**Two-seat research submersible with a manipulator arm**

**Who needs it and why**
- Marine institutes and survey firms that work from small ships. They want a pilot and an observer at the site, each with an all-round view, able to bring back samples and recover gear.

**Use**
- Depth 600 m (61 bar), in seawater; stored on deck in sun and salt.
- Crew and their gear: 60 to 190 kg in all, at surface pressure. They board on the ship's deck.
- Six-hour dives at an average electrical load of 1.5 kW. The ship's charging station is built for 240 V DC batteries.
- Cruises at 2 knots, hovers and turns on the spot.
- Arm: six functions, 25 kg at full reach, reach at least 1.4 m, grips objects up to 100 mm.

**Safety**
- 96 hours of emergency life support for each person.
- Either person can bring the craft up without electrical power.
- Windows to ASME PVHO-1.

**Handling**
- With the arm off, passes the door of a 20 ft container, 2,340 mm wide and 2,280 mm high. Length without the arm at most 2,700 mm.
- Lifted with its crew by a 3.5 t deck crane, on a 9.5 t bow shackle (32 mm pin, 46 mm jaw).

**Business**
- Two craft a year.
- Price aim: 900,000 US dollars, with no more than 40,000 spent on tooling for the whole craft.
- We are a small builder with coded welders, plate and sheet work, machining, plastics forming, a laminating bay, powder printers and a paint shop. Foundries, forges, moulders, rubber firms and electronics assemblers are within a day's drive.

---

## What 600 m and a container door demand

The sea presses with 6.1 MPa on everything that stays dry. The crane limits the craft to 3.5 t with its crew; I set a tighter budget of 2,700 kg for the craft alone. The arm's load is 25 kg, or 250 N, at full reach. At two craft a year, tooling must be almost nothing, so plate, tube, bar and slab stock come first.

| Choice | Taken | Alternative, and why it loses |
|---|---|---|
| Cabins | Two 965 mm spheres side by side, each with a leg sloping forward | One 1.5 m sphere. A dome of this size, 660 mm inside, gives only one head the all-round view, and two such hatches would have to lean about 30° outward to clear each other. |
| Seating | Abreast | Each hull is 1,700 mm long, so two in line take 3,400 mm. |
| Arm drive | Oil cylinders | The lift needs 370 N m. Through a 100:1 gear at 70 % that is a 5.3 N m motor, nearly a thruster's, in a dry housing at each joint. |
| Trim | Steel weights hung on two rods | A hard tank for 170 kg is another pressure vessel, about 680 mm across. |
| Fairings | Formed sheet | Hand-laid laminate costs days of labour per craft. |

## Two hulls with large holes in them

At 12 mm, the sphere carries 6.1 × 482.5 / (2 × 12) = 123 MPa. The 610 mm leg, at 15 mm, carries 6.1 × 305 / 15 = 124 MPa. S355 yields at about 355 MPa. The margin is for the hatch and leg openings, which leave a narrow bridge between them. A thick collar set through the shell stiffens each hole. The local stress there cannot be worked in a line; it must be worked out by finite elements, then measured in the proof test.

Each hatch is an acrylic dome, bought to PVHO-1 for 69 bar, on an aluminium carrier ring. It leans 15° forward for the view. Two dogs on each hatch turn from inside or outside.

## Weight low, buoyancy high

Twenty 12 V, 55 Ah lead-acid blocks in series give 240 V and 13.2 kWh. They weigh 350 kg, but low in the pods that weight helps stability, and lead-acid serves the price aim. The pod wall carries 6.1 × 228.6 / 19.05 = 73 MPa.

Syntactic foam fills spare space under the fairings and beside the pods. Dived, the craft displaces 3,040 kg and floats 194 kg of crew. Up to twenty trim weights of 8.5 kg in water take up 170 kg, so it also trims with 24 kg aboard.

Both pods and an 83 kg drop weight hang on shafts that turn a quarter. A hand screw pump in each cabin turns them with oil. Each cabin releases its own pod, and either releases the weight.

## Thrust without a shaft seal

Four main thrusters are toed 35° so that most of the astern jet passes outside the spheres; two more stand vertically. Each motor gives 6 N m at 1,200 rpm, or 750 W, with no reducer. A magnetic coupling rated at 12 N m drives the propeller through a closed 316 cup, so no rotating seal faces the sea. Its 2.5 mm wall carries 6.1 × 32 / 2.5 = 78 MPa. The motor shaft runs in two 6203 bearings, the wet rotor in two flanged bushes.

## What the arm needs at both ends of its travel

Four joints each have the same cylinder: 32 mm bore, 14 mm rod, 100 mm stroke. At 17 MPa pushing or 21 MPa pulling it gives 13.6 kN; swing and wrist run at 12 MPa. "Needed" is the 250 N payload alone.

| Joint | Needed | Given |
|---|---|---|
| Lift, arm level | 250 × 1.48 = 370 N m | 13.6 kN × 61 mm = 830 N m |
| Lift, 85° up, forearm level | 280 N m | 13.6 × 35 = 480 N m |
| Elbow, straight | 250 × 1.08 = 270 N m | 13.6 × 39 = 530 N m |
| Elbow, fully folded, hand level | 250 × 0.96 = 240 N m | 13.6 × 21.8 = 296 N m |
| Wrist pitch, worst end | 250 × 0.56 = 140 N m | 9.6 × 21.8 = 209 N m |
| Swing, worst end | no weight when level | 7.8 × 26.3 = 205 N m |

An oil motor rolls the claw with 50 N m. The jaw piston closes with 6.8 kN, which gives each finger at least 3,400 × 19 / 70 = 920 N.

Lock valves hold every cylinder joint. The jaw has none: without power a spring opens it, so its grip cannot anchor the craft. The upper arm's plates are 15 mm thick, against 10 mm elsewhere, because they take the swing's torque as twist when the arm stands upright. Pivot bushes see about 13,600 / (2 × 16 × 12) = 35 MPa and are rated for 140.

## Making two a year

| Pieces | Material | Process | What it asks of the shape |
|---|---|---|---|
| Spheres, leg caps | S355 | spun, openings cut | plain hemispheres |
| Legs, collars | S355 | cut, rolled, seam welded | straight cylinders |
| Frame | S355 | laser-cut plate, welded; rail bent | flat plates that notch together |
| Seat rings, spindle, barrier cups | stainless 316 | cut or turned | seals in faces and round bores |
| Pods and caps | 6061-T6 | pipe sawn; caps spun | standard 18 inch pipe |
| Arm links, fingers | 6061-T6, anodised | laser cut; yoke and palm milled | flat side plates |
| Arm pins, piston rods | stainless 420 | turned | round, from bar |
| Fairings | ASA | vacuum-formed, trimmed on the router | draft, no undercuts |
| Ballast tanks | 5052-H32 | folded, welded | straight bends |
| Foam | syntactic foam | routed | flat slabs, upright edges |
| Propellers, nozzles | PA12 | powder printed | no mould needed |

Domes, motors, couplings, valves, batteries, breathing gear, camera, lamp and sonar are bought.

## Lines through the hull and along the arm

Pod cables meet in a junction housing on the frame, which feeds thrusters, pump and lamp. Neither pole of the 240 V rail touches the frame, and only low voltage enters the cabins. One bolted plate under each hull takes three electrical ways and eight for gas, sea or oil. Each of the eight has a stop valve within reach through a notch in the seat. Arm hoses run from the bow manifold along the links.

## What goes in last comes out first

The frame is welded first; then pods, weight and releases are hung. Each sphere's girth seam is welded while its openings are bare, before the collars restrict access. Cabin gear goes in through the hatch opening. Hulls, housings, foam and hatches follow. Lying oxygen bottles, air bottles, stern tank, main thrusters and fairings go on last, so they come off with hatches and foam in place. The arm bolts on with four M12 screws.

## Check against the brief

- **600 m:** to be tested. The plain steel shells carry 124 MPa at most, but the stress beside the openings is higher. Buckling, and the pods' 6061-T6 where welds soften it, are still to be worked out.
- **Crew 60 to 190 kg:** 24 to 194 kg as drawn, but not shown at the heavy end, as 1 % on the craft's mass is 28 kg. The 96 hours' supplies take 24 kg of lift, nearly all for the second fill of soda lime, and leave 4 kg to spare, so this and the arm's release below will need more foam. One person alone heels it a few degrees.
- **Six hours at 1.5 kW, 240 V:** not shown. Nominal capacity is 13.2 against 9 kWh; what the blocks give at this rate, cold and aged, has to be worked out from their maker's curves.
- **2 knots, hovering and turning:** to be tested. I estimate 230 N a thruster, so 4 × 230 × cos 35° = 750 N ahead and much less astern. The drag at 1.03 m/s has yet to be set against it.
- **Arm:** 25 kg at full reach met, with 830 against 370 N m at the lift, which leaves 460 for the arm's own weight. With the elbow fully folded only 56 N m is left for it; its moment there must be summed, and the cylinder enlarged if that is more, before that end is tested. Reach 1.6 against 1.4 m, jaw 119 against 100 mm, six functions: met.
- **96 hours:** not shown, as battery and soda lime pass by under a tenth on nominal figures. The battery gives 48 × 12 / 5.5 = 105 h. Four 7 l oxygen bottles would last 2,800 l / 28 l/h = 100 h from full, so 94 h after a six-hour dive, two hours short. They therefore hold 8 l each: 3,200 / 28 − 6 = 108 h, if their first stages can empty them at 600 m, which is to be tested. They are of steel, whose 10.2 kg take 1.3 of the 9.4 l outside; aluminium would take 3.7 and leave only 5.7 l. Each scrubber is 390 mm high, to hold 4.8 kg of soda lime, or 5.3 l. The two in a cabin, at a usual 0.25 kg of carbon dioxide per kilogram, take only 2.4 kg, or 54 h at 44 g/h. So a case under the roof of each leg, within reach from the seat, holds a second fill for both scrubbers, 9.6 kg in sealed refills: 4,800 / 44 − 6 = 103 h. Held at one end, the case would bend its joint with 19 N m, so it rests on two steel bars across the leg, which carry about 50 MPa. The uptake and the battery are to be tested in the cold. It lowers both, so a larger battery and more soda lime, with foam to float them, have to be sized.
- **Surfacing without power:** missed if the arm is snagged, as it cannot be let go. Otherwise provided from either cabin, as the weight frees 83 × (1 − 1,025 / 7,850) = 72 kg of lift; the releases are to be tested.
- **PVHO-1 windows:** not shown. The domes are specified to it for 69 bar, but their 50 mm wall at its warmest use and their seats in the carrier rings must be worked out to it; the seats are to be tested with them.
- **Container door:** met, 2,037 of 2,340 mm wide over rail and box handle (my own aim was 2,000), about 1,980 of 2,280 mm high over the aerial.
- **Length:** met, 2,377 of 2,700 mm from the sonar to the stern foam; the pods' cables loop about 90 mm farther aft.
- **Crane and shackle:** met, 3,040 of 3,500 kg with crew. The eye is 35 mm thick in the 46 mm jaw, with a 36 mm hole for the 32 mm pin, and carries 29,800 / (54 × 35) = 16 MPa.
- **Sun and salt:** ASA, paint, anodising and zinc anodes serve this; life is to be tested. Stainless 420 pits sooner than 316, so the arm's pins and piston rods must change to a duplex steel, with their strength worked out again.
- **Price and tooling:** not costed; both must be summed before release. Lead-acid cells, formed fairings, slab foam and printed propellers serve them.

What stays open:
- The craft alone comes to 3,040 − 194 = 2,846 kg, over my own budget, so I must lighten it or raise that.
- A 25 kg load at full reach pitches it about 17° (720 N m against 3,040 × 9.81 × 0.08 m). The vertical thrusters, 1.3 m apart, can ease that but not cancel it. The buyer has yet to say if work at that tilt will do; if not, it needs a ballast that shifts aft.
- The soda lime cases lie 0.5 m ahead of the middle. Trim weights are set aft against them, but the heaviest crew leaves no lift for weights, and the craft then noses down about 3° (25 × 0.5 against 3,040 × 0.08 kg m). More foam forward must level it.
- Afloat, little more than the domes and aerial stand clear of the sea, so a hatch opened there would flood its cabin. Both hatches must stay shut until the ship has lifted the craft on deck; until then the crew live on the emergency supply. Whether the ship can always lift it in that time is to be asked; otherwise the ballast tanks must grow.
- The arm cannot be jettisoned, and if it snags it can hold the crew down. Its base needs a release worked by hand from either cabin, with hoses and cables that pull apart; that takes another oil way through each hull, where all eight are in use. Still to be worked out are a latch that carries the arm and lets go under load, couplings for twelve hoses and the camera's cable, and the foam to float them.

The model below still lacks the arm's release and the larger emergency battery and soda lime supply. Lives hang on them, so I won't release the craft for diving until they are in and the buoyancy has been summed again with their weight.

design.py (build123d, millimetres) builds the pieces and their assembly, and ends with product, the parts list, where each made piece names the folder of its shop programs. Its other words: bodies: what moves as one, the first standing still; joins: how the copies of a body hold; joints: a tree, each at 0 in the pose drawn; stops: copies that meet at the end of a range; loops: pins that close a linkage; followers: pushed along until they touch; springs: their two ends; cables: drawn only; order: each copy with the way it comes from, and how far; show: about six seconds of the product at work; yearly: how many are made in a year; spec: the ratings, loads, sizes and flows of such a product; drives: what moves each axis; tools: tool points with their payload; balances: it walks, flies, swims or balances. Part 1 of 7:

FILE: design.py
"""Two-seat, twin-hull submersible for 600 m, with a six-function hydraulic arm. Bow toward -x, port toward -y."""

import math
from bisect import bisect
from functools import cache

from build123d import *


SIDES = (-1, 1)  # port, starboard
COARSE = {3: 0.5, 4: 0.7, 5: 0.8, 6: 1, 8: 1.25, 10: 1.5, 12: 1.75, 16: 2, 20: 2.5, 24: 3}  # ISO 261 pitches
CLEAR = {3: 3.4, 4: 4.5, 5: 5.5, 6: 6.6, 8: 9, 10: 11, 12: 13.5, 16: 17.5}  # ISO 273 clearance holes
PORT_D, PORT_PITCH = 20, 1.5  # M20 x 1.5 of every bulkhead connector and gland
OIL_D, OIL_PITCH, FEED_D, FEED_PITCH = 8, 1, 12, 1.5  # M8 x 1 of the service hoses, M12 x 1.5 of pressure and return

# Pressure hulls
SEA_BAR = 61  # at 600 m
HULL_X, HULL_Y, HULL_Z = 110, 500, 1100
SPHERE_R, SPHERE_WALL = 482.5, 12
HATCH_TILT, LEG_DROP, SEAM_TILT = 15, 22, 23.2  # the girth seam runs along the middle of the 77 mm bridge between the two openings
LEG_R, LEG_WALL, LEG_CAP_WALL, LEG_START, LEG_END = 305, 15, 8, 408, 983  # along the leg from the sphere's centre; walls for the sphere's 120 MPa
LEG_COLLAR_R, LEG_COLLAR_T, LEG_COLLAR_L = LEG_R, 30, 75  # a thick ring, set through the shell, makes up for each opening
HATCH_COLLAR_R, HATCH_COLLAR_T, HATCH_COLLAR_L = 345, 35, 56
HATCH_HOLE_R, LEG_HOLE_R = HATCH_COLLAR_R + 0.1, LEG_COLLAR_R + 0.1
BOSS_R, BOSS_BORE_R, BOSS_FACE, BOSS_PCD, WIRE_HOLE_D = 105, 70, 505, 178, 134  # penetrator pad under each hull
PENETRATOR_T, PENETRATOR_SPIGOT, PENETRATOR_PCDS = 20, 14, (102, 37)  # eight ways for gas, sea and oil round three for wires
HULL_VALVE_OUTLET = (15, 0, 44)  # each of the eight has a stop valve screwed straight into the plate
FOOT_W, FOOT_Z, FOOT_BOLT_Y, FOOT_BOLT_Z, FOOT_BEVEL = 260, 525, 100, 555, 60
DECK_Z, DECK_T, DECK_R, WELL_Y, WELL_X = -235, 6, 407.5, 195, 220  # cabin deck, from the sphere's centre
PEDAL_S, PEDAL_X, PEDAL_Y, PEDAL_EAR = 900, -90, 85, 60
REFILL_X, REFILL_S, REFILL = 100, 595, (110, 330, 360)  # a case with a second fill of soda lime, under the leg's roof
REFILL_BAR_W, REFILL_BAR_S, REFILL_SCREW_Y = 40, 150, 120  # the two bars that it rests on, so far from its middle
SEAT_T, SEAT_Z, SEAT_FRONT, SEAT_REAR, SEAT_FLANGE = 4, -335, -110, 210, 225
BACK_X, BACK_H, BACK_LEAN, BACK_W = 228, 290, 8, 340
CUSHION_T, CUSHION_X = 25, 50
REACH_X, REACH_W = 30, 130  # a notch in the seat, through which a hand reaches the hull valves
CONSOLE_AT, CONSOLE_L, CONSOLE_W, CONSOLE_H, CONSOLE_EAR = (-120, -286), 120, 56, 70, 76
HAND_PUMP_AT, HAND_PUMP_EAR, HAND_PUMP_R, HAND_PUMP_H, HAND_PUMP_NUT, HAND_PUMP_TURNS = (-85, -355), 34, 18, 160, 24, 57  # works the releases
SCRUBBER_AT, SCRUBBER_EAR, SCRUBBER_H = (95, 310), 88, 390
OXYGEN_AT, OXYGEN_EAR = (265, 235), 52
RESERVE_AT, RESERVE_EAR, RESERVE = (345, 0), 104, (185, 80, 340)  # emergency battery
SHELF_Z, SHELF_XS, SHELF_Y, SHELF_HOLES = -20, (-255, 5), 335, [(-88, 392), (-163, 372), (-218, 362), (-20, 422)]  # depth gauge, blow valve, cabin vent and emergency regulator
CABLE_WAYS, DECK_WAY_D = [CONSOLE_AT, (-22, 255), (335, -140), (335, 140)], 40
BUTTON_D, BUTTON_HOLE = 22, 22.5  # IEC 60947 panel control and its hole

# Hatches; heights run along the hatch's axis from the sphere's centre
RING_H, RING_T, RING_R, OPENING_R = 352, 40, 400, 305
CARRIER_H, CARRIER_T, CARRIER_R = RING_H + RING_T, 52, 415
CARRIER_TOP, CARRIER_SPOT = CARRIER_H + CARRIER_T, CARRIER_R - 0.5  # a flat on the rim for each dog and for the equalising valve
DOME_R, DOME_WALL, DOME_H = 380, 50, 460
DOME_FLANGE_R, DOME_FLANGE_T, DOME_GASKET_T, DOME_PAD_T, DOME_PAD_SHUT = 391, 12, 1, 3, 2.6  # PVHO-1 flanged dome on a bearing gasket; the guard ring clamps it through a pad
DOME_RECESS = DOME_GASKET_T + DOME_FLANGE_T + DOME_PAD_SHUT
DOME_SEAT, DOME_SEAL, DOME_CORD, DOME_GROOVE_W, DOME_GROOVE_DEEP = CARRIER_TOP - DOME_RECESS, 762, 5, 6.8, 3  # under the flange, outside the bearing face
HATCH_SEAL, HATCH_CORD, HATCH_GROOVE_W, HATCH_GROOVE_DEEP = 700, 7, 9.6, 5.6  # 50 Shore, squeezed by 20 % with 5 kN
GUARD_R, GUARD_D, GUARD_ARC, GUARD_T, CROWN_R, CROWN_PAD_T = 397, 25, 75, 10, 100, 4
HINGE_X, HINGE_H, HINGE_PIN_D, HINGE_BOSS_R, LUG_T = 465, 396, 20, 24, 20
HATCH_LUG_Y, HULL_LUG_Y, HATCH_OPENS = 148, 170, 100
STOP_R, STOP_ANGLE, STOP_D, HEEL_R = 55, 245, 16, 10
COIL_R, COIL_WIRE, COIL_TURNS, COIL_PITCH, COIL_LEGS, COIL_PRELOAD = 32.5, 16, 16.5, 16.9, (90, 118), 100  # 310 N m and 770 MPa when shut
DOG_BEARING, DOG_H, DOG_D, DOG_LEVER, DOG_HANDLE_T = 45, CARRIER_H + 17, 16, 90, 10  # a shaft through the carrier ring under each front guard bar, with a lever at both ends
DOG_FACE, DOG_BLOCK, DOG_BORE, DOG_BUSH, DOG_T, DOG_HUB_R, DOG_TURN = 280, (60, 32), DOG_D + 0.1, (DOG_D, 18, 12, 24, 1), 12, 22.5, 90
DOG_GAP, DOG_OUT, DOG_SEAL_ZS = DOG_BUSH[4] + 0.1, CARRIER_SPOT - DOG_FACE, (104, 114)  # along the shaft, from its block's face
ROLLER_D, ROLLER_W, ROLLER_UNDER, ROLLER_STUD = 22, 12, 35, (10, 23, 1)  # KRV 22 track roller on the seat ring; its stud's diameter, length and pitch
CAM_THROW, CAM_PAST, CAM_RIM = 7, 8, 14  # the dog's hook is an eccentric arc, and meets its stop so many degrees past centre
DETENT_R, DETENT_D, DETENT_BALL, DETENT_STROKE, DETENT_PROUD, DOG_STOP_D, DOG_STOP_TIGHT = 17, 3.5, 4.5, 1.5, 0.4, 5, 4.98
EQUALISER_BEARING = 37

# Frame
PLATE = 12
BULKHEAD_X = (-252, 320)  # forward faces
KEEL_Y, KEEL_Z, KEEL_W, KEEL_WALL, KEEL_FROM, KEEL_TO = 130, 600, 60, 4, -950, 1055
KEEL_TOP = KEEL_Z + KEEL_W / 2
BOW_T = 20
EYE_X, EYE_Z, EYE_R, EYE_D, EYE_T = 0, 1570, 45, 36, 35  # for the 32 mm pin and 46 mm jaw of a 9.5 t bow shackle
SPINE_TOP, EYE_ROOT = 1522, 80
STERN_Y, WEB_X, AIR_X = 250, 538, 720  # outer face of the stern plates; forward face of the web between them; the air bottles on them
RAIL_D, RAIL_WALL, RAIL_Z, RAIL_R, RAIL_FLARE, RAIL_WRAP = 40, 3, 665, 390, 6.5, 62
RAIL_UNDER, RAIL_STRAIGHT, RAIL_TURN, RAIL_TAIL, RAIL_CAP_T = RAIL_Z - RAIL_D / 2, 900, 30, 40, 4
TRIM_Y, TRIM_Z, TRIM_ROD_D, TRIM_ROD_L = 612, 410, 20, 605  # a threaded rod between the bulkheads on each side takes up to ten trim weights
TRIM_T, TRIM_W, TRIM_H, TRIM_HEAD, TRIM_LIFT = 50, 150, 170, 28, 25  # 8.5 kg in water; it leaves the rod only when lifted
TRIM_COUNTS, TRIM_X = (3, 5), 160  # to port and starboard, as set to float about level with two people of 63 kg
WAY_D, KEEL_WAYS = 70, [(-120, 490), (120, 490)]  # cable ways, as y and z
FRONT_WAYS, REAR_WAYS = KEEL_WAYS + [(-690, 520)], KEEL_WAYS + [(-680, 510), (800, 515)]
CLAMP_W, CLAMP_FINGER, CLAMP_SCREW_H = 20, 12, 46
NOSE_CLAMPS, FLANK_CLAMPS = (-32, 38), (-640, -350, -70)  # degrees outboard of the nose; x along the flank
POST_D, POST_L, POST_XS = 24, 70, (480, 580, 940)
PANEL_X, PANEL_Y, PANEL_W, PANEL_T, PANEL_ZS = 1030, KEEL_Y + KEEL_W / 2, 70, 6, (520, 585)  # charging valves for oxygen and air

WALL, SKIRT_Z, SKIRT_DRAFT, SEAM_X, TAIL_Z = 6, 691, 0.027, 543, 1230
NOSE_X, NOSE_R = -742, RAIL_R + 11.7
TAIL_X, TAIL_LENGTH, DECK_FRONT = 880, 190, -800
FAIRING_EASE = (8, 12, 14)  # eased so far forward, outboard and up, a fairing lifts off over its shut hatch
HATCH_CUT_AT, HATCH_CUT_R, HINGE_CUT = (FAIRING_EASE[0], FAIRING_EASE[1] - HULL_Y), 419, (528, 223)
HANDLE_CUT, HANDLE_CUT_ZS = (20, 245, 80), (103, 140)  # round each dog's handle: middle, length and width, and how far out along the outboard and the inboard shaft
EYE_CUT = (-100, 105, 14)  # along the spine: from, to and half width
SIDE_CUT = [(110, SKIRT_Z), (262, 1060), (SEAM_X, TAIL_Z)]
NOTCH_X, NOTCH_R = -820, 36
BUSH_SHANK, BUSH_L, BUSH_FLANGE = 9, WALL + 0.8, 1.2  # the screws clamp steel bushes, and not the plastic
VENT_AT, DRAINS_AT, DRAIN_D = (-30, 1300), [(-40, 1000), (80, 990)], 25  # x and z on the flank
AERIAL_X, AERIAL_L = 575, 460  # afloat, its upper 350 mm stand out of the sea


def flank(x, radius=NOSE_R):
    """Half the width of a lobe where its skirt runs straight."""
    return radius / math.cos(math.radians(RAIL_FLARE)) + (x - NOSE_X) * math.tan(math.radians(RAIL_FLARE))


LOBE = [  # x, half width, height of the shoulder, height of the crown, fullness
    (-1300, NOSE_R, 780, 1100, 2.2), (-1050, NOSE_R, 820, 1165, 2.2), (-880, NOSE_R, 850, 1212, 2.2),
    (-640, flank(-640), 890, 1303, 2.2), (-360, flank(-360), 925, 1422, 2.4), (-70, flank(-70), 955, 1560, 3.35),
    (130, 503, 985, 1595, 3.4), (300, 484, 1040, 1568, 3.35), (520, 412, 1130, 1528, 3.2), (880, 244, 1230, 1480, 3.0), (1100, 170, 1250, 1450, 3.0),
]
DECK = [(-1200, 900), (-700, 1175), (-340, 1385), (0, 1480), (400, 1490), (900, 1440)]  # x, height between the lobes

TANK_T, TANK_FLANGE, TUNNEL_D, TUNNEL_WALL, TUNNEL_Z = 3, 32, 304.8, 3.2, 631
TANKS = {  # front, rear, half width, roof at the front, roof at the rear, tunnel's x, its top at the middle, slope of that top
    "bow": (-750, -300, 193, 1084, 1367, -502, 1264, 30),
    "stern": (600, 965, 236, 1485, 1410, 800, 1470, -7.5),
}
# A tank on each leg brings the lift of all four under the domes
LEG_TANK_FROM, LEG_TANK_L, LEG_TANK_BANDS, LEG_TANK_FACET = 695, 285, (70, 260), 24  # along the leg; the floor's flats lie so many degrees apart
LEG_TANK_ROOF = [(300, 300), (380, 200), (420, 70)]  # corners, upward and to each side of the leg's axis
FLOOD_AT, FLOOD_D, VALVE_BOSS = (185, 275), 30, (40, 15)

# Buoyancy foam, cut from slabs and bonded on
FOAM_T, FOAM_GAP, FOAM_END, LEG_FOAM_T, LEG_STACK, QUARTER_STACK, TRANSOM_STACK = 95, 6, 1110, 77, 4, 3, 2
STERN_FOAM = {  # underside, top, and corners as x and y, under the stern cover
    "soffit": (1168, 1235, [(380, 424), (AIR_X, 424), (AIR_X, STERN_Y), (1030, STERN_Y), (1030, 566, 200), (520, 860, 100), (380, 880)]),
    "lower": (1235, 1330, [(380, 400), (AIR_X, 400), (AIR_X, STERN_Y), (1030, STERN_Y), (1030, 638, 220), (480, 884, 500), (380, 914)]),
    "middle": (1330, 1410, [(400, STERN_Y), (890, STERN_Y), (890, 285, 12), (1008, 285), (1008, 615, 200), (420, 872, 500), (320, 902)]),
    "upper": (1410, 1465, [(400, 280), (920, 280), (920, 580, 160), (450, 810, 500), (280, 864)]),
}
LEG_FOAM = [(130, -304), (385, -304), (470, -20, 450), (400, 300, 350), (120, 404, 400), (-130, 414), (-130, 0), (130, 0)]  # corners of a saddle on the leg, upward and outboard of its axis
NOSE_FOAM = [(50, -346), (316, -284, 230), (405, 0, 500), (316, 284, 230), (50, 346)]  # the same, on the leg's cap, ahead of its tank
TAIL_FOAM = [(side * (KEEL_Y - KEEL_W / 2), z, 12) for side, z in ((-1, 340), (1, 340), (1, KEEL_Z), (-1, KEEL_Z))]  # y and z, between the ends of the keel beams
QUARTER_FOAM = [(400, 475), (595, 475), (595, 930), (350, 930), (350, 610), (400, 610, 20)]  # x and z, behind and under each sphere
INNER_QUARTER_FOAM = [(400, 560), (595, 560), *QUARTER_FOAM[2:]]  # leaves a straight way from astern to the pod's release screw
TRANSOM_FOAM = [(100, 650, 12), (100, 730, 12), (236, 730, 12), (236, 1225, 20)]  # half of it, as y and z; it comes off with the stern tank, and is notched over that tank's screws
CHINE_FOAM, CHINE_Y = [(-535, 656, 12), (-50, 656, 12), (-50, 900), (-535, 900)], 798  # x and z, and its inner face, under the leg foam
WAIST_FOAM = [(-290, 805, 20), (360, 805, 20), (360, 1390, 20), (-290, 1390, 20)]  # x and z, on the spine between the spheres
KEEL_FOAM = (545, KEEL_TOP, [(-170, PANEL_Y), (210, PANEL_Y), (210, 680, 30), (-170, 680, 30)], 140)  # underside, top, corners as x and y, and the cut round the penetrators
BILGE_FOAM = {  # underside, and corners as x and y, under the main thrusters
    "upper": (460, [(601, 435), (815, 435, 40), (815, 350, 12), (FOAM_END, 350, 12), (FOAM_END, 545, 40), (640, 815, 20), (595, 815, 20), (400, 660, 20), (400, 541), (601, 541, 12)]),
    "lower": (460 - FOAM_T, [(BULKHEAD_X[1] + PLATE, 490), (FOAM_END, 490, 12), (FOAM_END, 545, 40), (640, 815, 200), (BULKHEAD_X[1] + PLATE, 815)]),
    "skeg": (460 - 2 * FOAM_T, [(BULKHEAD_X[1] + PLATE, 548), (1060, 548, 12), (1060, 574, 12), (640, 815, 200), (BULKHEAD_X[1] + PLATE, 815)]),
    "sole": (460 - 3 * FOAM_T, [(BULKHEAD_X[1] + PLATE, 548), (940, 548, 12), (940, 574, 12), (700, 712, 200), (BULKHEAD_X[1] + PLATE, 712)]),
}

# Battery pods and drop weight
POD_Y, POD_Z, POD_R, POD_WALL, POD_FROM, POD_TO = 300, 228.6, 228.6, 19.05, -470, 980  # 18 inch pipe
POD_CAP_T, POD_BOLT_R, POD_SEAL, POD_CORD = 20, 222.5, 426, 4
POD_CROWN, POD_SKIRT, POD_KNUCKLE, POD_DISH, POD_FLAT = 130, 12, 90, 340, 20  # a dished head: heights, outer radii, and the flat for its connector
POD_POCKET, POD_POCKET_R = 18, POD_BOLT_R + 3  # for a screw's head: width, and the middle of its round end
CELL = (230, 140, 210)  # 12 V, 55 Ah block
TRAY_T, TRAY_L, TRAY_H, TRAY_Z, CELLS_X = 4, POD_TO - POD_FROM - 10, 150, -153, 206  # so placed, the cells bring the pod's weight in water midway between its hangers
STRAP_T, STRAP_W = 6, 90
CLEAT_IN, CLEAT_HALF, CLEAT_SCREW_Y = 28, 125, 85  # welded across the tube near each end; the tray is screwed to them
SHAFT_D, SHAFT_Z, SHAFT_FLATS, HANGER_W, HANGER_XS = 24, 520, 14, 110, (-225, 305)  # release shafts; 5 from each bulkhead, a pod's hangers span less than the gap at any tilt
FLAT_L, FLAT_XS = 70, (-208, 288)  # each flat runs from inside its bulkhead to past all that its hanger can slide
RELEASE_SPRING = (32, 3, 3, 35, 24)  # outside, wire, active coils, free and fitted length; its 105 N keep the lever where it is set
LEVER_L, LEVER_W, LEVER_STOP_R = 45, 24, 40
TRIP_SHUT, TRIP_R, TRIP_ROD, TRIP_EYE_T, TRIP_PORT = 125, 10, 8, 11, (20, 0, 18)  # the cylinder that turns each lever: between its pins when shut, and its nipple
TRIP_AIMS = ((200, -1), (-20, 1), (-90, 1))  # where each cylinder lies, in degrees up from starboard, and which way its lever turns
TRIP_PIN = (8, 12, 6, 11)  # ISO 7379: the shoulder's diameter and length, then the thread's
SHUTTLE_AT = (-35, 400)  # y and z of the valve through which either cabin drops the weight
WEIGHT_T, WEIGHT_Z, WEIGHT_H, WEIGHT_FROM, WEIGHT_TO = 100, 175, 170, -278, 358  # 83 kg, midway between its hangers
WEIGHT_STEP, WEIGHT_PLAY = 12, 2  # a low step between the bulkheads keeps the weight in place
WEIGHT_HANGER_XS = (-190, 270)  # 40 from each bulkhead: from either's top to the step's far end is less than the gap at any tilt

# Thrusters; z runs from the housing's face toward the propeller
LIFT_Z, CLAMP_REACH, CLAMP_Z, CLAMP_T, CLAMP_BOLT = 670, 250, -60, 20, 35
MAIN_AT, MAIN_TOE = (780, 600), 35
OUTRIGGER_Z, MAIN_REACH, MAIN_CLAMP_ZS = 870, 144, (-45, -78)  # one thruster hangs under each outrigger and one stands on it; the clamps are staggered to free their screws
OUTRIGGER = [(597, STERN_Y), (900, STERN_Y), (900, 340, 100), (843, 464, 100), (738, 575, 15), (798, 661, 12), (732, 707, 12), (597, 510, 100)]  # x and y
HOUSING_R, HOUSING_L, STATOR_R, STATOR_Z, STACK = 68, 140, 57.5, -32, 50  # inside
BEARING_ZS, SHIELD_Z, DRIVER_Z, DRIVER_R, DRIVER_PCD = (-22, -110), -100, -122, 48, 80
CUP_PCD, CUP_FLANGE, AXLE_D, AXLE_FROM, AXLE_END = 120, 8, 20, 59, 98.5
ROTOR_R, ROTOR_BOSS_R, ROTOR_ZS, HUB_BUSH = 45, 15, (12, 65), (AXLE_D, 23, 16.5, 30, 1.5)  # the wet rotor holds the outer magnet, and a flanged bush for each way of thrust
CAP_SEAL_R, CAP_SEAL_Z, CAP_MOUTH_R, CAP_SCREW_Z, SHIELD_PIN, SHIELD_PIN_TIGHT = 61, -120, 62.5, -133, (55.25, 0), 2.98  # the cap is pushed straight in, and a dowel clocks the shield to it
CAP_SCREW_SUNK = 0.2  # the heads lie under the housing's face, so that a sealed thruster slides into its clamp
SHIELD_FLOOR, COOLER_Z, PAD = -112, -115.8, (36, 20, 1)  # the shield is closed; its back cools the driver's 5.4 mm power module through a pad, squeezed to 0.8
DRIVE_PIN_Z = 3  # in the inner magnet's hub
PROP_R, PROP_HUB_R, PROP_PITCH, PROP_BLADES, PROP_Z = 120, 50, 170, 4, 55
NOZZLE_R, NOZZLE_END = 143, 118

# Arm; each link has X along it, Y to port and Z upward
SWING_X, SHOULDER_Z = -1290, 580
YOKE_L, UPPER_L, FORE_L = 120, 400, 520
LIFT, ELBOW, WRIST = 76, -57, -44
SWING_SPAN, LIFT_SPAN, ELBOW_SPAN, WRIST_SPAN = (-60, 60), (-15, 85), (-125, -5), (-80, 40)
LINK_T, INNER_GAP, OUTER_GAP, PIN_D, BUSH_D = 10, 46, 68.4, 16, 18
INNER_W, OUTER_W = INNER_GAP + 2 * LINK_T, OUTER_GAP + 2 * LINK_T
UPPER_T = 15  # the upper arm's plates take the swing's whole torque as twist
UPPER_W = OUTER_GAP + 2 * UPPER_T
PIN_PLAY = 0.7  # a headed pin's shoulder stands so far past the plates, whose rolled thickness and spacer stray by 0.6 together
RAM_BORE, RAM_ROD, RAM_R, RAM_STROKE, RAM_SHUT, RAM_FLOOR, RAM_MOUTH, RAM_PORTS = 32, 14, 22, 100, 216, 20, 176, (25, 150)  # inside
GLAND_D, GLAND_PITCH, EYE_SHANK = 36, 1.5, 28
RAM_MOUTH_R, RAM_PLAY, GUIDE_T, GUIDE_W = 16.5, 0.15, 1.55, 5.6  # the piston runs on a guide ring and the rod in a bush, clear of the aluminium
RING_SEAL, ROD_SEAL, WIPER = (3.75, 3.2), (4, 6.3), (4, 5)  # depth and width of the grooves to ISO 7425-1, ISO 5597 and ISO 6195
PISTON_L, PISTON_GUIDE_Z, PISTON_SEAL_Z = 16, 4.5, 11  # from the piston's back
ROD_GUIDE_D, ROD_GUIDE_ZS, GLAND_BACK, WIPER_Z = 25, (-30, -13), -22.5, 3  # from the gland's shoulder
GLAND_SEAL, GLAND_CORD, GLAND_GROOVE_Z, GLAND_GROOVE_W, BACKUP_T = 30, 2, -19.3, 4.2, 1.4  # for 21 MPa, a back-up ring shuts the gap behind the O-ring
RAM_ALONG, RAM_ASIDE, SWING_ASIDE = 260, 36, 55  # each cylinder's rear pin, from the joint that it turns
BASE_T, BASE_W, BASE_BOLTS = 15, 144, 110  # four M12 on a 110 mm square
BASE_WEB_YS, BASE_WEB_END = (-29, 2), -45  # two webs close the plates to a box, which takes the arm's twist
KEEPER_D, KEEPER_L, KEEPER_GROOVE = 4, 12, 1.5  # set screws in the grooves of the flush pins
ARM_ANODES = {"yoke": (62, 0), "upper arm": (350, 0), "forearm": (245, 14), "wrist": (80, 0), "palm": (412, 0)}  # the bushes insulate the links, so each has its own
SPACERS_AT = [(85, 20), (312, -6)]
SADDLE_SCREWS = [(110, 12), (300, 12)]
BLOCK_FROM, BLOCK_TO, WRIST_R = 195, 250, 42
BLOCK_SCREWS = [(x, side * 32) for x in (207, 231) for side in SIDES]
SLEEVE_TO, SPINDLE_R, SPINDLE_FACE, OIL_RINGS, SEAL_RINGS, SLEEVE_PCD, MOTOR_PCD = 372, 25, 385, (306, 351), (294, 328, 359), 72, 45
JAW_MOUTH, JAW_STROKE, MOTOR_PORTS = 377, 20, (115, 140)
ROD_FLATS, ROD_FLAT_ZS = 12, (-11, -2)
JAW_STUB, JAW_SPRING = 42, (30, 3.5, 7, 77)  # outside, wire, active coils and free length; 410 to 175 N open the jaw when its oil is let go
PALM_T, PALM_GAP, PALM_WINDOW, PALM_SCREW, JAW_PIN_D, JAW_PIN_TIGHT = 14, 29.2, 29, (8, 31), 6, 5.98
CRANK_AT, IDLER_AT, JAW_LINK, CROSS_Z, JAW_ANGLE, JAW_SPAN = (432, 26), (420, 48), 70, 7, 8, (-5, 50)
FINGER_T, FINGER_L, JAW_LINK_T = 16, 90, 6
CAMERA_AT, CAMERA_DIP, CAMERA_R, CAMERA_BORE, CAMERA_L, CAMERA_BANDS = (5, 215), 4, 95, 85, 478, (116, 263)
CAMERA_CAP, CAMERA_FRONT, HOOD_R = 24, 350, 116
WINDOW_T, LEDGE_R, LEDGE_T = 50, 68, 14

# Hydraulic power, gas, junction housing, lamp and sonar
BOX_X, BOX_Y, BOX_Z, BOX_T = (-40, BULKHEAD_X[1]), (-990, -726), (300, 636), 3
BOX_SCREWS = [(-880, 470), (-940, 590), (-770, 470), (-770, 590)]
FILTER_AT, FILTER_EAR, FILTER_R, FILTER_H, FILTER_PORT = (-2, -786), 36, 24, 100, 12  # in the pressure line, ahead of the valves; its element comes out at the top
MANIFOLD, MANIFOLD_Z, VALVE_PITCH, VALVE_X, LOCK_X = (110, 230, 80), 488, 34, -16, 19  # a row of valves and a row of lock valves
CAVITY_LANDS, CAVITY_FLOOR, LEAD_IN = ((17, 25), (15, 38), (13, 51)), 69, 30  # each reamed land's diameter and the depth of its step; the slope of the steps
PORT_LEVELS = (17, 33.5, 46.5, 63)  # between the lands: return, two services, pressure
VALVE_COVER_H, VALVE_CHAMBER, VALVE_WALL, VALVE_FLANGE, VALVE_BOARD, GASKET_T, GASKET_SHUT = 104, (70, 206), 8, 10, (60, 170), 2, 1.6
BOTTLE_R, BOTTLE_L, AIR_R, AIR_L, BAND_W = 75, 560, 85, 700, 25  # 8 l of oxygen, 11 l of air
LYING_AT, STANDING_AT, AIR_AT = (-235, 708), (500, 800), (AIR_X, 510)  # x and z of each bottle's foot
BOTTLE_BANDS, AIR_BANDS = (130, 430), (200, 540)
JUNCTION_AT, JUNCTION_R, JUNCTION_BORE, JUNCTION_L, JUNCTION_CAP, JUNCTION_PCD = (820, 520), 110, 98, 340, 25, 208
CHASSIS_T, CHASSIS_L = 6, 260
MONITOR_X, MONITOR_SIZE, MONITOR_EAR = 180, (100, 50, 28), 59  # the insulation monitor, under the chassis
RELAY_X, RELAY_SIZE, RELAY_EAR = 66, (52, 70, 34), 35  # the relays of pump and lamp, beside it
LAMP_AT, LAMP_R, LAMP_L, REFLECTOR_R, REFLECTOR_L, LAMP_BANDS = (-790, -896, 330), 50, 250, 115, 102, (35, 160)
SONAR_AT, SONAR_R, SONAR_L = (-1182, -500), 40, 182

UP, DOWN, AFT, FORE, STARBOARD, PORT = map(Vector, ((0, 0, 1), (0, 0, -1), (1, 0, 0), (-1, 0, 0), (0, 1, 0), (0, -1, 0)))
ON_BASE = (Align.CENTER, Align.CENTER, Align.MIN)


# ---------------------------------------------------------------- sketches and features


def polar(radius, angle, x=0, y=0):
    return x + radius * math.cos(math.radians(angle)), y + radius * math.sin(math.radians(angle))


def circle_of(pcd, count, z, first=0):
    return [(*polar(pcd / 2, first + 360 * k / count), z) for k in range(count)]


def aim(at, way, x=None):
    """A place at a point, with its z along a direction."""
    return Plane(Vector(at), x_dir=x, z_dir=Vector(way)).location


def outline(points, plane=Plane.XY):
    """A face through corners (u, v); a third number rounds the corner, or chamfers it if negative."""
    edges, ends = [], []
    for before, (u, v, *edge), after in zip(points[-1:] + points, points, points[1:] + points[:1]):
        at, size = Vector(u, v), edge[0] if edge else 0
        back, on = (Vector(*before[:2]) - at).normalized(), (Vector(*after[:2]) - at).normalized()
        half = math.radians(back.get_angle(on)) / 2
        run = size / math.tan(half) if size > 0 else -size
        ends.append((at + back * run, at + on * run))
        if size > 0:
            edges.append(Edge.make_three_point_arc(ends[-1][0], at + (back + on).normalized() * (size / math.sin(half) - size), ends[-1][1]))
        elif size:
            edges.append(Edge.make_line(*ends[-1]))
    edges += [Edge.make_line(a[1], b[0]) for a, b in zip(ends, ends[1:] + ends[:1]) if (a[1] - b[0]).length > 1e-6]
    return facing(edges, plane)


def belt(circles, plane=Plane.XY):
    """The face inside a belt laid anticlockwise round circles (u, v, r); it runs on the other side of those with a negative r."""
    pairs = list(zip(circles, circles[1:] + circles[:1]))
    normals = [math.degrees(math.atan2(b[1] - a[1], b[0] - a[0]) - math.acos((a[2] - b[2]) / math.dist(a[:2], b[:2]))) for a, b in pairs]
    edges = [Edge.make_line(polar(a[2], n, *a[:2]), polar(b[2], n, *b[:2])) for (a, b), n in zip(pairs, normals)]
    for (u, v, r), first, last in zip(circles, normals[-1:] + normals, normals):
        turn = (last - first) % 360 - (360 if r < 0 else 0)
        if r:
            edges.append(Edge.make_three_point_arc(*(polar(r, first + turn * k / 2, u, v) for k in range(3))))
    return facing(edges, plane)


def facing(edges, plane):
    face = Face(Wire.combine(edges, 1e-5)[0])
    return plane * (face if face.normal_at().Z > 0 else -face)


def strip(points, thickness, radius, plane=Plane.XY):
    """The section of a sheet folded along a line; the sheet lies to the left of it, and radius is the inner one."""
    at = [Vector(*p) for p in points]
    ways = [(b - a).normalized() for a, b in zip(at, at[1:])]
    right, left = [], []
    for p, before, after in zip(at, ways[:1] + ways, ways + ways[-1:]):
        middle = UP.cross(before + after).normalized()
        other, turn = p + middle * (thickness / middle.dot(UP.cross(before))), before.cross(after).Z
        bent = abs(turn) > 1e-6
        right.append((p.X, p.Y, bent * (radius + thickness * (turn > 0))))
        left.append((other.X, other.Y, bent * (radius + thickness * (turn < 0))))
    return outline(right + left[::-1], plane)


def half_section(points):
    """Half the section of a round piece, as (radius, z)."""
    return outline(points, Plane.XZ)


def groove(radius, z, cord, way=1):
    """Corners of an O-ring groove at z in a shaft (way 1, going up) or a bore (way -1, going down), squeezed by a fifth."""
    floor, half = radius - way * 0.8 * cord, 0.65 * cord * way
    return [(radius, z - half), (floor, z - half), (floor, z + half), (radius, z + half)]


def seal_groove(surface, floor, z, width):
    """Corners of a groove at z in a shaft (going up) or a bore (going down)."""
    half = math.copysign(width / 2, surface - floor)
    return [(surface, z - half), (floor, z - half), (floor, z + half), (surface, z + half)]


def holes(points, way, diameter, depth):
    with Locations(*(aim(p, way) for p in points)):
        Cylinder(diameter / 2, depth, align=ON_BASE, mode=Mode.SUBTRACT)


def tapped(points, way, diameter, depth, pitch=None):
    """Blind threads, drilled three pitches deeper."""
    pitch = pitch or COARSE[diameter]
    holes(points, way, diameter, depth)
    holes(points, way, round(diameter - pitch + 0.01, 1), depth + 3 * pitch)


def countersunk(points, way, diameter, depth, below=0):
    """Holes for ISO 10642 screws."""
    with Locations(*(aim(p, -Vector(way)) for p in points)):
        CounterSinkHole(CLEAR[diameter] / 2, 1.12 * diameter + below, depth, 90)


def held_to(part, tolerance):
    """Gives a large formed piece a modelling tolerance that suits its process."""
    for vertex in part.vertices():
        vertex.wrapped.TShape().UpdateTolerance(tolerance)
    return part


def tube(bore, outside, length, z=0, chamfer=0):
    with BuildPart() as part:
        revolve(half_section([(bore / 2, z), (outside / 2, z, -chamfer), (outside / 2, z + length, -chamfer), (bore / 2, z + length)]), Axis.Z)
    return part.part


def turned(points):
    with BuildPart() as part:
        revolve(half_section(points), Axis.Z)
    return part.part


# ---------------------------------------------------------------- the fairing's form


def faired(rows, x):
    """The values of a table of rows at x, on a smooth curve through them."""
    k = min(max(bisect([row[0] for row in rows], x) - 1, 0), len(rows) - 2)
    a, b, c, d = rows[max(k - 1, 0)], rows[k], rows[k + 1], rows[min(k + 2, len(rows) - 1)]
    step = c[0] - b[0]
    t = min(max((x - b[0]) / step, 0), 1)
    return [(1 - t) ** 2 * ((1 + 2 * t) * q + t * step * (r - p) / (c[0] - a[0])) + t * t * ((3 - 2 * t) * r + (t - 1) * step * (s - q) / (d[0] - b[0]))
            for p, q, r, s in zip(a[1:], b[1:], c[1:], d[1:])]


def blend(a, b, width):
    """Two forms joined with a fillet."""
    return min(a, b) - (max(width - abs(a - b), 0) / width) ** 3 * width / 6


def common(a, b, width):
    """What two forms share, with the edge rounded."""
    return -blend(-a, -b, width)


def skin(x, y, z):
    """About how far a point lies outside the fairing: two lobes, blended into the deck between them and into one tail."""
    half, shoulder, crown, fullness = faired(LOBE, x)
    lean = (SKIRT_Z - z) * SKIRT_DRAFT
    end = max((NOSE_X - x) / (NOSE_R + lean), (x - TAIL_X) / (TAIL_LENGTH + lean), 0)
    across = abs(y) - HULL_Y
    if across < 0 and x > 150:
        across *= max(1 - ((x - 150) / 310) ** 2, 0) ** 2
    lobe = 400 * ((math.hypot(end, across / (half + lean)) ** fullness + (max(z - shoulder, 0) / (crown - shoulder)) ** fullness) ** (1 / fullness) - 1)
    deck = common(0.9 * (z - faired(DECK, x)[0]), DECK_FRONT + 0.05 * (z - SKIRT_Z) - x, 200)
    return blend(lobe, common(common(deck, abs(y) - HULL_Y + 150, 150), x - 380, 150), 150)


def on_skin(start, way, form=skin):
    """Where a line from inside meets a form, and the normal there."""
    start, way, near, far = tuple(start), tuple(way), 0, 1600
    for _ in range(24):
        middle = (near + far) / 2
        near, far = (middle, far) if form(*(s + middle * w for s, w in zip(start, way))) < 0 else (near, middle)
    at = Vector(start) + Vector(way) * near
    return at, Vector([form(*(at + e)) - form(*(at - e)) for e in (AFT, STARBOARD, UP)]).normalized()


def side_form(x, y, z):
    """The port half of the fairing, closed with draft beyond its seams."""
    lean = 0.03 * (z - SKIRT_Z)
    return common(common(skin(x, y, z), y - 110 + lean, 150), x - SEAM_X - 110 + lean, 150)


def tail_form(x, y, z):
    return common(skin(x, y, z), SEAM_X - 90 - x + 0.03 * (z - TAIL_Z), 120)


FORMS = {  # form, centre of its base, reach along x and how much more aft, across, upward, where the sections close, points on each
    "side": (side_form, (0, -HULL_Y, SKIRT_Z - 40), 850, -250, 560, 900, 0, 120),
    "tail": (tail_form, (800, 0, TAIL_Z - 40), 330, -40, 800, 330, 180, 96),
}


def sections(name, depth, count):
    """Rings of points that climb a form from its base to the opening at its top, so deep under its surface."""
    form, centre, along, lopsided, across, high, first, around = FORMS[name]
    rings = []
    for i in range(count):
        flat, rise = polar(1, 84 * i / (count - 1))
        bearings = [polar(1, first + 360 * j / around) for j in range(1, around)]
        found = [on_skin(centre, Vector((along + lopsided * c) * c * flat, across * s * flat, high * rise).normalized(), form) for c, s in bearings]
        rings.append([at - normal * depth for at, normal in found])
    for k, level in ((0, centre[2]), (-1, max(p.Z for p in rings[-1]))):
        rings[k] = [Vector(p.X, p.Y, level) for p in rings[k]]
    return rings


@cache
def lofted(name, depth):
    return Solid.make_loft([Wire([Edge.make_spline(ring, parameters=list(range(len(ring)))), Edge.make_line(ring[-1], ring[0])]) for ring in sections(name, depth, 24)])


# ---------------------------------------------------------------- places

HULLS = [Pos(HULL_X, side * HULL_Y, HULL_Z) for side in SIDES]
HATCHES = [hull * Rot(0, -HATCH_TILT, 0) for hull in HULLS]
LEGS = [hull * Rot(0, -90 - LEG_DROP, 0) for hull in HULLS]
BOSSES = [hull * aim((0, 0, -BOSS_FACE), DOWN, AFT) for hull in HULLS]
DECKS = [hull * Pos(0, 0, DECK_Z + DECK_T) for hull in HULLS]
SHELVES = [hull * Pos(0, 0, SHELF_Z) for hull in HULLS]
HINGES = [hatch * Pos(HINGE_X, 0, HINGE_H) for hatch in HATCHES]
DOG_PLACES = [aim((*polar(DOG_FACE, 180 - side * DOG_BEARING), DOG_H), polar(1, 180 - side * DOG_BEARING), polar(1, 270 - side * DOG_BEARING)) for side in SIDES]  # z outward, y upward
DOGS, DOG_HANDS = [hatch * place for hatch in HATCHES for place in DOG_PLACES], (1, -1) * 2  # shut, each lever lies aft along the ring
EQUALISER = aim((*polar(CARRIER_SPOT, 180 + EQUALISER_BEARING), DOG_H), polar(1, 180 + EQUALISER_BEARING))
HATCH_OPENING, LEG_OPENING, BOSS_OPENING = -HATCH_TILT - SEAM_TILT, 90 - LEG_DROP - SEAM_TILT, -SEAM_TILT  # from each half's pole
GUARD_SCREWS = circle_of(DOME_FLANGE_R + 1 + CARRIER_R, 16, CARRIER_T, 11.25)
RING_DRAINS = circle_of(2 * RING_R - 40, 6, RING_T, 30)
BOSS_SCREWS, PENETRATORS = circle_of(BOSS_PCD, 6, 0, 30), circle_of(PENETRATOR_PCDS[0], 8, PENETRATOR_T) + circle_of(PENETRATOR_PCDS[1], 3, PENETRATOR_T, 60)
FEET_X = [x + PLATE for x in BULKHEAD_X]

CONSOLE_PLACES, CONTROLLER_PLACES = [Pos(*CONSOLE_AT)], [Pos(CONSOLE_AT[0], -CONSOLE_AT[1])]
SCRUBBER_PLACES = [Pos(SCRUBBER_AT[0], side * SCRUBBER_AT[1]) for side in SIDES]
OXYGEN_PLACES = [Pos(OXYGEN_AT[0], side * OXYGEN_AT[1]) * Rot(0, 0, 90) for side in SIDES]
RESERVE_PLACES = [Pos(*RESERVE_AT) * Rot(0, 0, 90)]
HAND_PUMP_PLACES = [Pos(*HAND_PUMP_AT)]
PEDAL_PLACES = [aim((PEDAL_X, side * PEDAL_Y, PEDAL_S), DOWN, STARBOARD) for side in SIDES]
REFILL_PLACES = [Pos(REFILL_X, 0, REFILL_S)]
REFILL_BARS = [Pos(REFILL_X, 0, REFILL_S + side * REFILL_BAR_S) for side in SIDES]
REFILL_SCREWS = [(-SEAT_T, side * REFILL_SCREW_Y, 0) for side in SIDES]  # in each bar, from below
REFILL_INSERTS = [(0, a * REFILL_SCREW_Y, b * REFILL_BAR_S) for a in SIDES for b in SIDES]
SEAT_SCREWS = [(x, side * (SEAT_FLANGE - 12)) for x in (SEAT_FRONT + 40, SEAT_REAR - 40) for side in SIDES]
BACK_SCREWS = [(BACK_X + 58, side * 140) for side in SIDES]
GEAR = [(CONSOLE_PLACES + CONTROLLER_PLACES, CONSOLE_EAR), (SCRUBBER_PLACES, SCRUBBER_EAR), (OXYGEN_PLACES, OXYGEN_EAR), (RESERVE_PLACES, RESERVE_EAR), (HAND_PUMP_PLACES, HAND_PUMP_EAR)]
DECK_SCREWS = SEAT_SCREWS + BACK_SCREWS + [tuple((place * Pos(side * ear, 0)).position)[:2] for places, ear in GEAR for place in places for side in SIDES]
BUTTONS = [(x, 0, CONSOLE_H) for x in (26, -26)]

PODS = [aim((POD_FROM, side * POD_Y, POD_Z), AFT, STARBOARD) for side in SIDES]  # z aft along the pod, y upward
POD_L = POD_TO - POD_FROM
POD_ENDS = [Rot(180, 0, 0), Pos(0, 0, POD_L)]
POD_SCREWS = circle_of(2 * POD_BOLT_R, 12, 0)
TRAYS = [Pos(CELLS_X, side * POD_Y, POD_Z + TRAY_Z) for side in SIDES]
POD_GEAR = {"Pod contactor": (465, 65, (110, 70, 60)), "Catalyst": (-400, 65, (110, 60, 45))}  # on the strap: x, ears and size
CELL_PLACES = [Pos(k * CELL[0], side * CELL[1] / 2, TRAY_T) * Rot(0, 0, 90 - 90 * side) for side in SIDES for k in (range(-2, 3) if side < 0 else range(2, -3, -1))]
STRAP_END = 2.5 * CELL[0] + 4
STRAP_SCREWS = [(side * (STRAP_END + 25), 0) for side in SIDES]
CLEAT_XS = (POD_FROM + CLEAT_IN, POD_TO - CLEAT_IN)
TRAY_SCREWS = [(x - CELLS_X, side * CLEAT_SCREW_Y, TRAY_T) for x in CLEAT_XS for side in SIDES]
RELEASE_YS = (-POD_Y, POD_Y, 0)
RELEASES = [aim((BULKHEAD_X[0], y, SHAFT_Z), AFT, STARBOARD) for y in RELEASE_YS]  # z aft along the shaft
SPRING_SEAT = BULKHEAD_X[1] + PLATE - BULKHEAD_X[0]
SHAFT_END = SPRING_SEAT + RELEASE_SPRING[4]
LEVERS = [release * Rot(0, 0, bearing + 45 * turn) for release, (bearing, turn) in zip(RELEASES, TRIP_AIMS)]
LEVER_STOPS = [lever * aim(polar(LEVER_STOP_R, turn * (45 + side * (45 + math.degrees(math.asin((LEVER_W / 2 + 6.5) / LEVER_STOP_R))))), DOWN) for lever, (_, turn) in zip(LEVERS, TRIP_AIMS) for side in SIDES]
LEVER_PINS = [lever * aim((LEVER_L, 0, -PLATE), DOWN, polar(-1, -45 * turn)) for lever, (_, turn) in zip(LEVERS, TRIP_AIMS)]  # z forward, x the way that the cylinder pushes
POST_PINS = [pin * Pos(-TRIP_SHUT, 0) for pin in LEVER_PINS]
TRIPS = [pin * Pos(0, 0, TRIP_PIN[1] / 2) for pin in POST_PINS]
TRIM_RODS = [aim((0, side * TRIM_Y, TRIM_Z), AFT, STARBOARD) for side in SIDES]  # z is the craft's x

THRUSTERS = [aim((MAIN_AT[0], side * MAIN_AT[1], OUTRIGGER_Z + level * (MAIN_REACH + PLATE / 2)), polar(1, -side * MAIN_TOE), DOWN * level) for side in SIDES for level in SIDES]
CLAMPS = [thruster * Pos(0, 0, z) * Rot(turn, 0, 0) for thruster, z, turn in zip(THRUSTERS, MAIN_CLAMP_ZS * 2, (0, 180, 180, 0))]  # x toward the foot, y outboard
THRUSTERS += [aim((BULKHEAD_X[0] - CLAMP_REACH, 0, LIFT_Z), UP, AFT), aim((WEB_X + PLATE + CLAMP_REACH, 0, LIFT_Z), UP, FORE)]
CLAMPS += [thruster * Pos(0, 0, CLAMP_Z) for thruster in THRUSTERS[4:]]
DRIVER_SUPPLY, DRIVER_CONTROL, DRIVER_LINK, DRIVER_PHASES, DRIVER_HALL = (37, -3), (-33.5, 26), (-39, 18), (0, -41), (20, 33)  # on the driver board
LEAD_R, LEAD_ANGLES = 44, (250, 122)  # where the phases and the Hall sensors' lead pass the bearing shield
CUP_SCREWS, DRIVER_POSTS = circle_of(CUP_PCD, 4, 0, 45), circle_of(DRIVER_PCD, 3, 0, 90)
CAP_SCREWS = [aim(at, (*at[:2], 0)) for at in circle_of(2 * HOUSING_R, 3, CAP_SCREW_Z, 60)]
CLAMP_BOLTS = [clamp * aim((reach + PLATE, side * CLAMP_BOLT, 0), AFT) for clamp, reach in zip(CLAMPS, [MAIN_REACH] * 4 + [CLAMP_REACH] * 2) for side in SIDES]
PINCH_AT = (-HOUSING_R - 22, 20, 0)
THRUSTER_TAIL = -HOUSING_L - 60

RAIL_BEND = polar(RAIL_STRAIGHT, RAIL_FLARE)  # the centre of the bend that turns the rail's tail in, from that of its nose
RAIL_KNEE = polar(RAIL_R, 90 + RAIL_FLARE - RAIL_TURN, *RAIL_BEND)
RAIL_ENDS = [aim(polar(RAIL_TAIL, RAIL_FLARE - RAIL_TURN, *RAIL_KNEE), polar(1, RAIL_FLARE - RAIL_TURN)), aim(polar(RAIL_R, 180 + RAIL_WRAP), polar(1, 270 + RAIL_WRAP))]
RAIL_CLAMPS = [  # x outward, z upward
    aim((x, side * y, RAIL_Z), UP, (-math.cos(math.radians(bearing)), side * math.sin(math.radians(bearing)), 0)) * Rot(0, -math.degrees(SKIRT_DRAFT), 0)
    for side in SIDES
    for x, y, bearing in [(*polar(RAIL_R, 180 - b, NOSE_X, HULL_Y), b) for b in NOSE_CLAMPS] + [(x, HULL_Y + flank(x, RAIL_R), 90 - RAIL_FLARE) for x in FLANK_CLAMPS]
]
SKIRT_SCREWS = [clamp * aim((CLAMP_FINGER / 2 + BUSH_L, 0, CLAMP_SCREW_H), AFT) for clamp in RAIL_CLAMPS]
POSTS = [aim(*on_skin((x, side * (STERN_Y + POST_D / 2), 1300), UP)) for side in SIDES for x in POST_XS]
VENTS = [aim(*on_skin((VENT_AT[0], side * HULL_Y, VENT_AT[1]), (0, side, 0))) for side in SIDES]
DRAINS = [aim(*on_skin((x, -HULL_Y, z), PORT)) for x, z in DRAINS_AT]
AERIAL = aim(*on_skin((AERIAL_X, 0, 1300), UP))

SWING = Pos(SWING_X, 0, SHOULDER_Z) * Rot(0, 0, 180)
UPPER = SWING * Pos(YOKE_L, 0, 0) * Rot(0, -LIFT, 0)
FOREARM = UPPER * Pos(UPPER_L, 0, 0) * Rot(0, -ELBOW, 0)
HAND = FOREARM * Pos(FORE_L, 0, 0) * Rot(0, -WRIST, 0)
ROLL = HAND * aim((0, 0, 0), AFT, STARBOARD)  # z along the hand, y upward
CAMERA = FOREARM * Pos(CAMERA_AT[0], 0, CAMERA_AT[1]) * Rot(0, CAMERA_DIP, 0) * aim((0, 0, 0), AFT, STARBOARD)  # z forward, y upward
BASE_L = KEEL_FROM - BOW_T - SWING_X


def crank_pin(rear, span, side, turn=-1, x=0):
    """The crank pin, from its joint, with which the piston bottoms at both ends of the range; rear is the cylinder's other pin."""
    far, half, shut, out = math.hypot(*rear), math.radians(span[1] - span[0]) / 2, RAM_SHUT, RAM_SHUT + RAM_STROKE
    aside = (out ** 2 - shut ** 2) / (4 * far * math.sin(half))
    toward = far * math.cos(half) - math.sqrt((out ** 2 + shut ** 2) / 2 - (far * math.sin(half)) ** 2 - aside ** 2)
    return polar(math.hypot(toward, aside), math.degrees(math.atan2(rear[1], rear[0]) + side * math.atan2(aside, toward)) + turn * sum(span) / 2, x)


SWING_REAR, LIFT_REAR, ELBOW_REAR, WRIST_REAR = (-RAM_ALONG, SWING_ASIDE), (RAM_ALONG, -RAM_ASIDE), (UPPER_L - RAM_ALONG, RAM_ASIDE), (FORE_L - RAM_ALONG, -RAM_ASIDE)

SWING_CRANK, LIFT_PIN = crank_pin(SWING_REAR, SWING_SPAN, -1), crank_pin(LIFT_REAR, LIFT_SPAN, -1, 1, YOKE_L)
ELBOW_CRANK, WRIST_CRANK = crank_pin((-RAM_ALONG, RAM_ASIDE), ELBOW_SPAN, -1), crank_pin((-RAM_ALONG, -RAM_ASIDE), WRIST_SPAN, 1)


def pin_at(link, at=(0, 0)):
    """The middle of a pin through a link's side plates, z to port."""
    return link * aim((at[0], 0, at[1]), STARBOARD, AFT)


RAM_PINS = [(SWING * Pos(*SWING_REAR), SWING * Pos(*SWING_CRANK)), (pin_at(UPPER, LIFT_REAR), pin_at(SWING, LIFT_PIN)),
            (pin_at(UPPER, ELBOW_REAR), pin_at(FOREARM, ELBOW_CRANK)), (pin_at(FOREARM, WRIST_REAR), pin_at(HAND, WRIST_CRANK))]
PIVOTS = [SWING, pin_at(UPPER), pin_at(FOREARM), pin_at(HAND)]
CHEEKS = [side * (INNER_GAP + LINK_T) / 2 for side in SIDES]
YOKE_KEEPERS = [aim((*SWING_CRANK, z), STARBOARD) for z in CHEEKS] + [aim((LIFT_PIN[0], y, LIFT_PIN[1]), DOWN) for y in CHEEKS]  # on the pin's axis, z out along the set screw
RAM_LENGTHS = [(eye.position - rear.position).length for rear, eye in RAM_PINS]
BARRELS = [aim(rear.position, eye.position - rear.position, Plane(rear).z_dir.cross(eye.position - rear.position) * outward)  # ports toward x
           for (rear, eye), outward in zip(RAM_PINS, (1, -1, -1, 1))]
RODS = [barrel * Pos(0, 0, length - EYE_SHANK) for barrel, length in zip(BARRELS, RAM_LENGTHS)]  # at the rod's shoulder
GLANDS = [barrel * Pos(0, 0, RAM_MOUTH) for barrel in BARRELS] + [ROLL * Pos(0, 0, JAW_MOUTH)]
ROD_L, JAW_ROD_L = RAM_SHUT - EYE_SHANK - RAM_FLOOR - 26, 73  # from the piston's face to the shoulder


def cross_x(angle):
    """Where the crosshead's pins stand when the jaw's cranks are at that angle."""
    return CRANK_AT[0] + (CRANK_AT[1] - CROSS_Z) * math.tan(math.radians(angle - sum(JAW_SPAN) / 2))


JAWS = [HAND, HAND * Rot(180, 0, 0)]
CROSS_BACK = 22
JAW_ROD = ROLL * Pos(0, 0, cross_x(JAW_ANGLE) - CROSS_BACK)
FINGER_AT = polar(JAW_LINK, JAW_ANGLE, *CRANK_AT)
IDLER_OFFSET = (IDLER_AT[0] - CRANK_AT[0], IDLER_AT[1] - CRANK_AT[1])
FINGER_FACE = -polar(JAW_LINK, JAW_SPAN[0], *CRANK_AT)[1]
TOOL_X = FINGER_AT[0] + FINGER_L - 30
SLEEVE_SCREWS = [(a * x, b * y) for x, y in [polar(SLEEVE_PCD / 2, 38)] for a in SIDES for b in SIDES]
PALM_SCREWS = [(a * PALM_SCREW[0], b * PALM_SCREW[1]) for a in SIDES for b in SIDES]
RAM_ELBOWS = [barrel * aim((RAM_R, 0, z), AFT, back) for barrel, back in zip(BARRELS, (DOWN, UP, DOWN, DOWN)) for z in RAM_PORTS]
WRIST_ELBOWS = [ROLL * aim((0, 30, z), STARBOARD, FORE) for z in MOTOR_PORTS] + [ROLL * aim((0, WRIST_R, z), STARBOARD, FORE) for z in OIL_RINGS]

VALVE_BOX = Pos(KEEL_FROM + MANIFOLD[0] / 2, 0, MANIFOLD_Z)  # the middle of the manifold's underside
VALVE_YS = [(k - 2.5) * VALVE_PITCH for k in range(6)]
GALLERIES = [(VALVE_X, PORT_LEVELS[3]), (VALVE_X, PORT_LEVELS[0])]  # x and z of the pressure and the return gallery
MANIFOLD_BOLTS = [(side * 98, 68) for side in SIDES]
CROSS_DRILLINGS = [(MANIFOLD[0] / 2, y, z) for y in VALVE_YS for z in PORT_LEVELS[1:3]]  # from each valve to its lock valve
COVER_SCREWS = [(a * 49, b * VALVE_PITCH) for a in SIDES for b in (-3, -1, 1, 3)]
BOARD_SCREWS = [(a * (VALVE_BOARD[0] / 2 - 5), b * (VALVE_BOARD[1] / 2 - 5)) for a in SIDES for b in (-1, 0, 1)]
VALVE_PORT = (VALVE_CHAMBER[0] / 2 + 4, 0, -52)
BOARD_Z, VALVE_SUPPLY, VALVE_LINK, VALVE_SOCKETS = VALVE_WALL + 8 - VALVE_COVER_H, (18, 10), (20, -68), [(-22, 26 * (k - 2.5)) for k in range(6)]
VALVE_ELBOWS = [VALVE_BOX * place for y in VALVE_YS for place in (aim((LOCK_X, y, MANIFOLD[2]), UP, AFT), aim((MANIFOLD[0] / 2, y, PORT_LEVELS[0]), AFT, UP))]
BREATHER_X = 1  # the drilling that fills the valve cover from the compensator
VALVE_ELBOWS += [VALVE_BOX * aim((BREATHER_X, 0, MANIFOLD[2]), UP, PORT)]
FEED_ELBOWS = [VALVE_BOX * aim((x, -MANIFOLD[1] / 2, z), PORT, AFT) for x, z in GALLERIES]
VALVE_DRIVER = VALVE_BOX * Pos(0, 0, BOARD_Z) * Rot(0, 0, 180)
PUMP, COMPENSATOR = Pos(140, -908, BOX_Z[0] + BOX_T), Pos(150, -788, BOX_Z[0] + BOX_T)
PUMP_EAR, COMPENSATOR_EAR = 160, 62
FILTER = Pos(*FILTER_AT, BOX_Z[0] + BOX_T) * Rot(0, 0, 90)
BOX_FLOOR_SCREWS = [tuple((place * Pos(side * ear, 0)).position)[:2] for place, ear in ((PUMP, PUMP_EAR), (COMPENSATOR, COMPENSATOR_EAR), (FILTER, FILTER_EAR)) for side in SIDES]
LID_SCREWS = [(x, z) for x in (BOX_X[0] + 15, BOX_X[1] - 15) for z in (BOX_Z[0] + 40, BOX_Z[1] - 30)]
HANDLE_XS, HANDLE_Z, BOX_GLAND, BOX_WAY, BOX_WAY_D = (0, 180), 538, (-845, 481), (40, 520), 60

JUNCTION = aim((BULKHEAD_X[0] + PLATE + JUNCTION_CAP, *JUNCTION_AT), AFT, STARBOARD)  # z aft from the tube's forward end
JUNCTION_ENDS = [JUNCTION * Rot(180, 0, 0), JUNCTION * Pos(0, 0, JUNCTION_L)]
JUNCTION_SCREWS, JUNCTION_BOLTS = circle_of(JUNCTION_PCD, 4, 0, 45), circle_of(120, 4, 0, 45)
JUNCTION_PORTS = circle_of(152, 12, JUNCTION_CAP) + circle_of(70, 4, JUNCTION_CAP, 45)
CHASSIS = JUNCTION * aim((0, -37, 14), STARBOARD, UP)  # x aft along the chassis, z up from it
CHASSIS_GEAR = {"Converter": ((135, 25), (190, 110, 50)), "Contactor": ((62, -58), (60, 45, 62)), "Fuse block": ((185, -58), (110, 45, 40))}
CHASSIS_SCREWS = [(x + side * (size[0] / 2 + 9), y) for (x, y), size in CHASSIS_GEAR.values() for side in SIDES]
MONITOR, RELAYS = (CHASSIS * Pos(x, 0, -CHASSIS_T) * Rot(180, 0, 0) for x in (MONITOR_X, RELAY_X))
LYING, STANDING = aim((LYING_AT[0], 0, LYING_AT[1]), AFT, UP), aim((STANDING_AT[0], 0, STANDING_AT[1]), UP, AFT)
BOTTLE_Y = PLATE / 2 + BOTTLE_R
AIRS = [aim((AIR_AT[0], side * (STERN_Y + AIR_R), AIR_AT[1]), UP, (0, -side, 0)) for side in SIDES]  # x toward the stern plate
LAMP = aim(LAMP_AT, AFT, UP)
CHARGING = [aim((PANEL_X + PANEL_T, side * (PANEL_Y + PANEL_W / 2), z), AFT) for side in SIDES for z in PANEL_ZS]
SONAR = Pos(*SONAR_AT, RAIL_UNDER - PLATE)
FRONT_ANODE, REAR_ANODE, STERN_ANODE, TRANSDUCER_Z = (-850, 540), (680, 500), (660, 530), 530
LEG_TANKS = [leg * Pos(0, 0, LEG_TANK_FROM) for leg in LEGS]
LEG_TANK_VALVE = aim((LEG_TANK_ROOF[-1][0], 0, 30), AFT, DOWN)  # at the roof's high end, x up the leg


def roof_valve(tank):
    """The vent valve's place, beside the tunnel at the high end of a tank's roof."""
    front, rear, half, z0, z1 = TANKS[tank][:5]
    share = 0.86 if z1 > z0 else 0.12
    return aim((front + share * (rear - front), (half - 38) * (-1 if z1 > z0 else 1), z0 + share * (z1 - z0)), (z0 - z1, 0, rear - front))
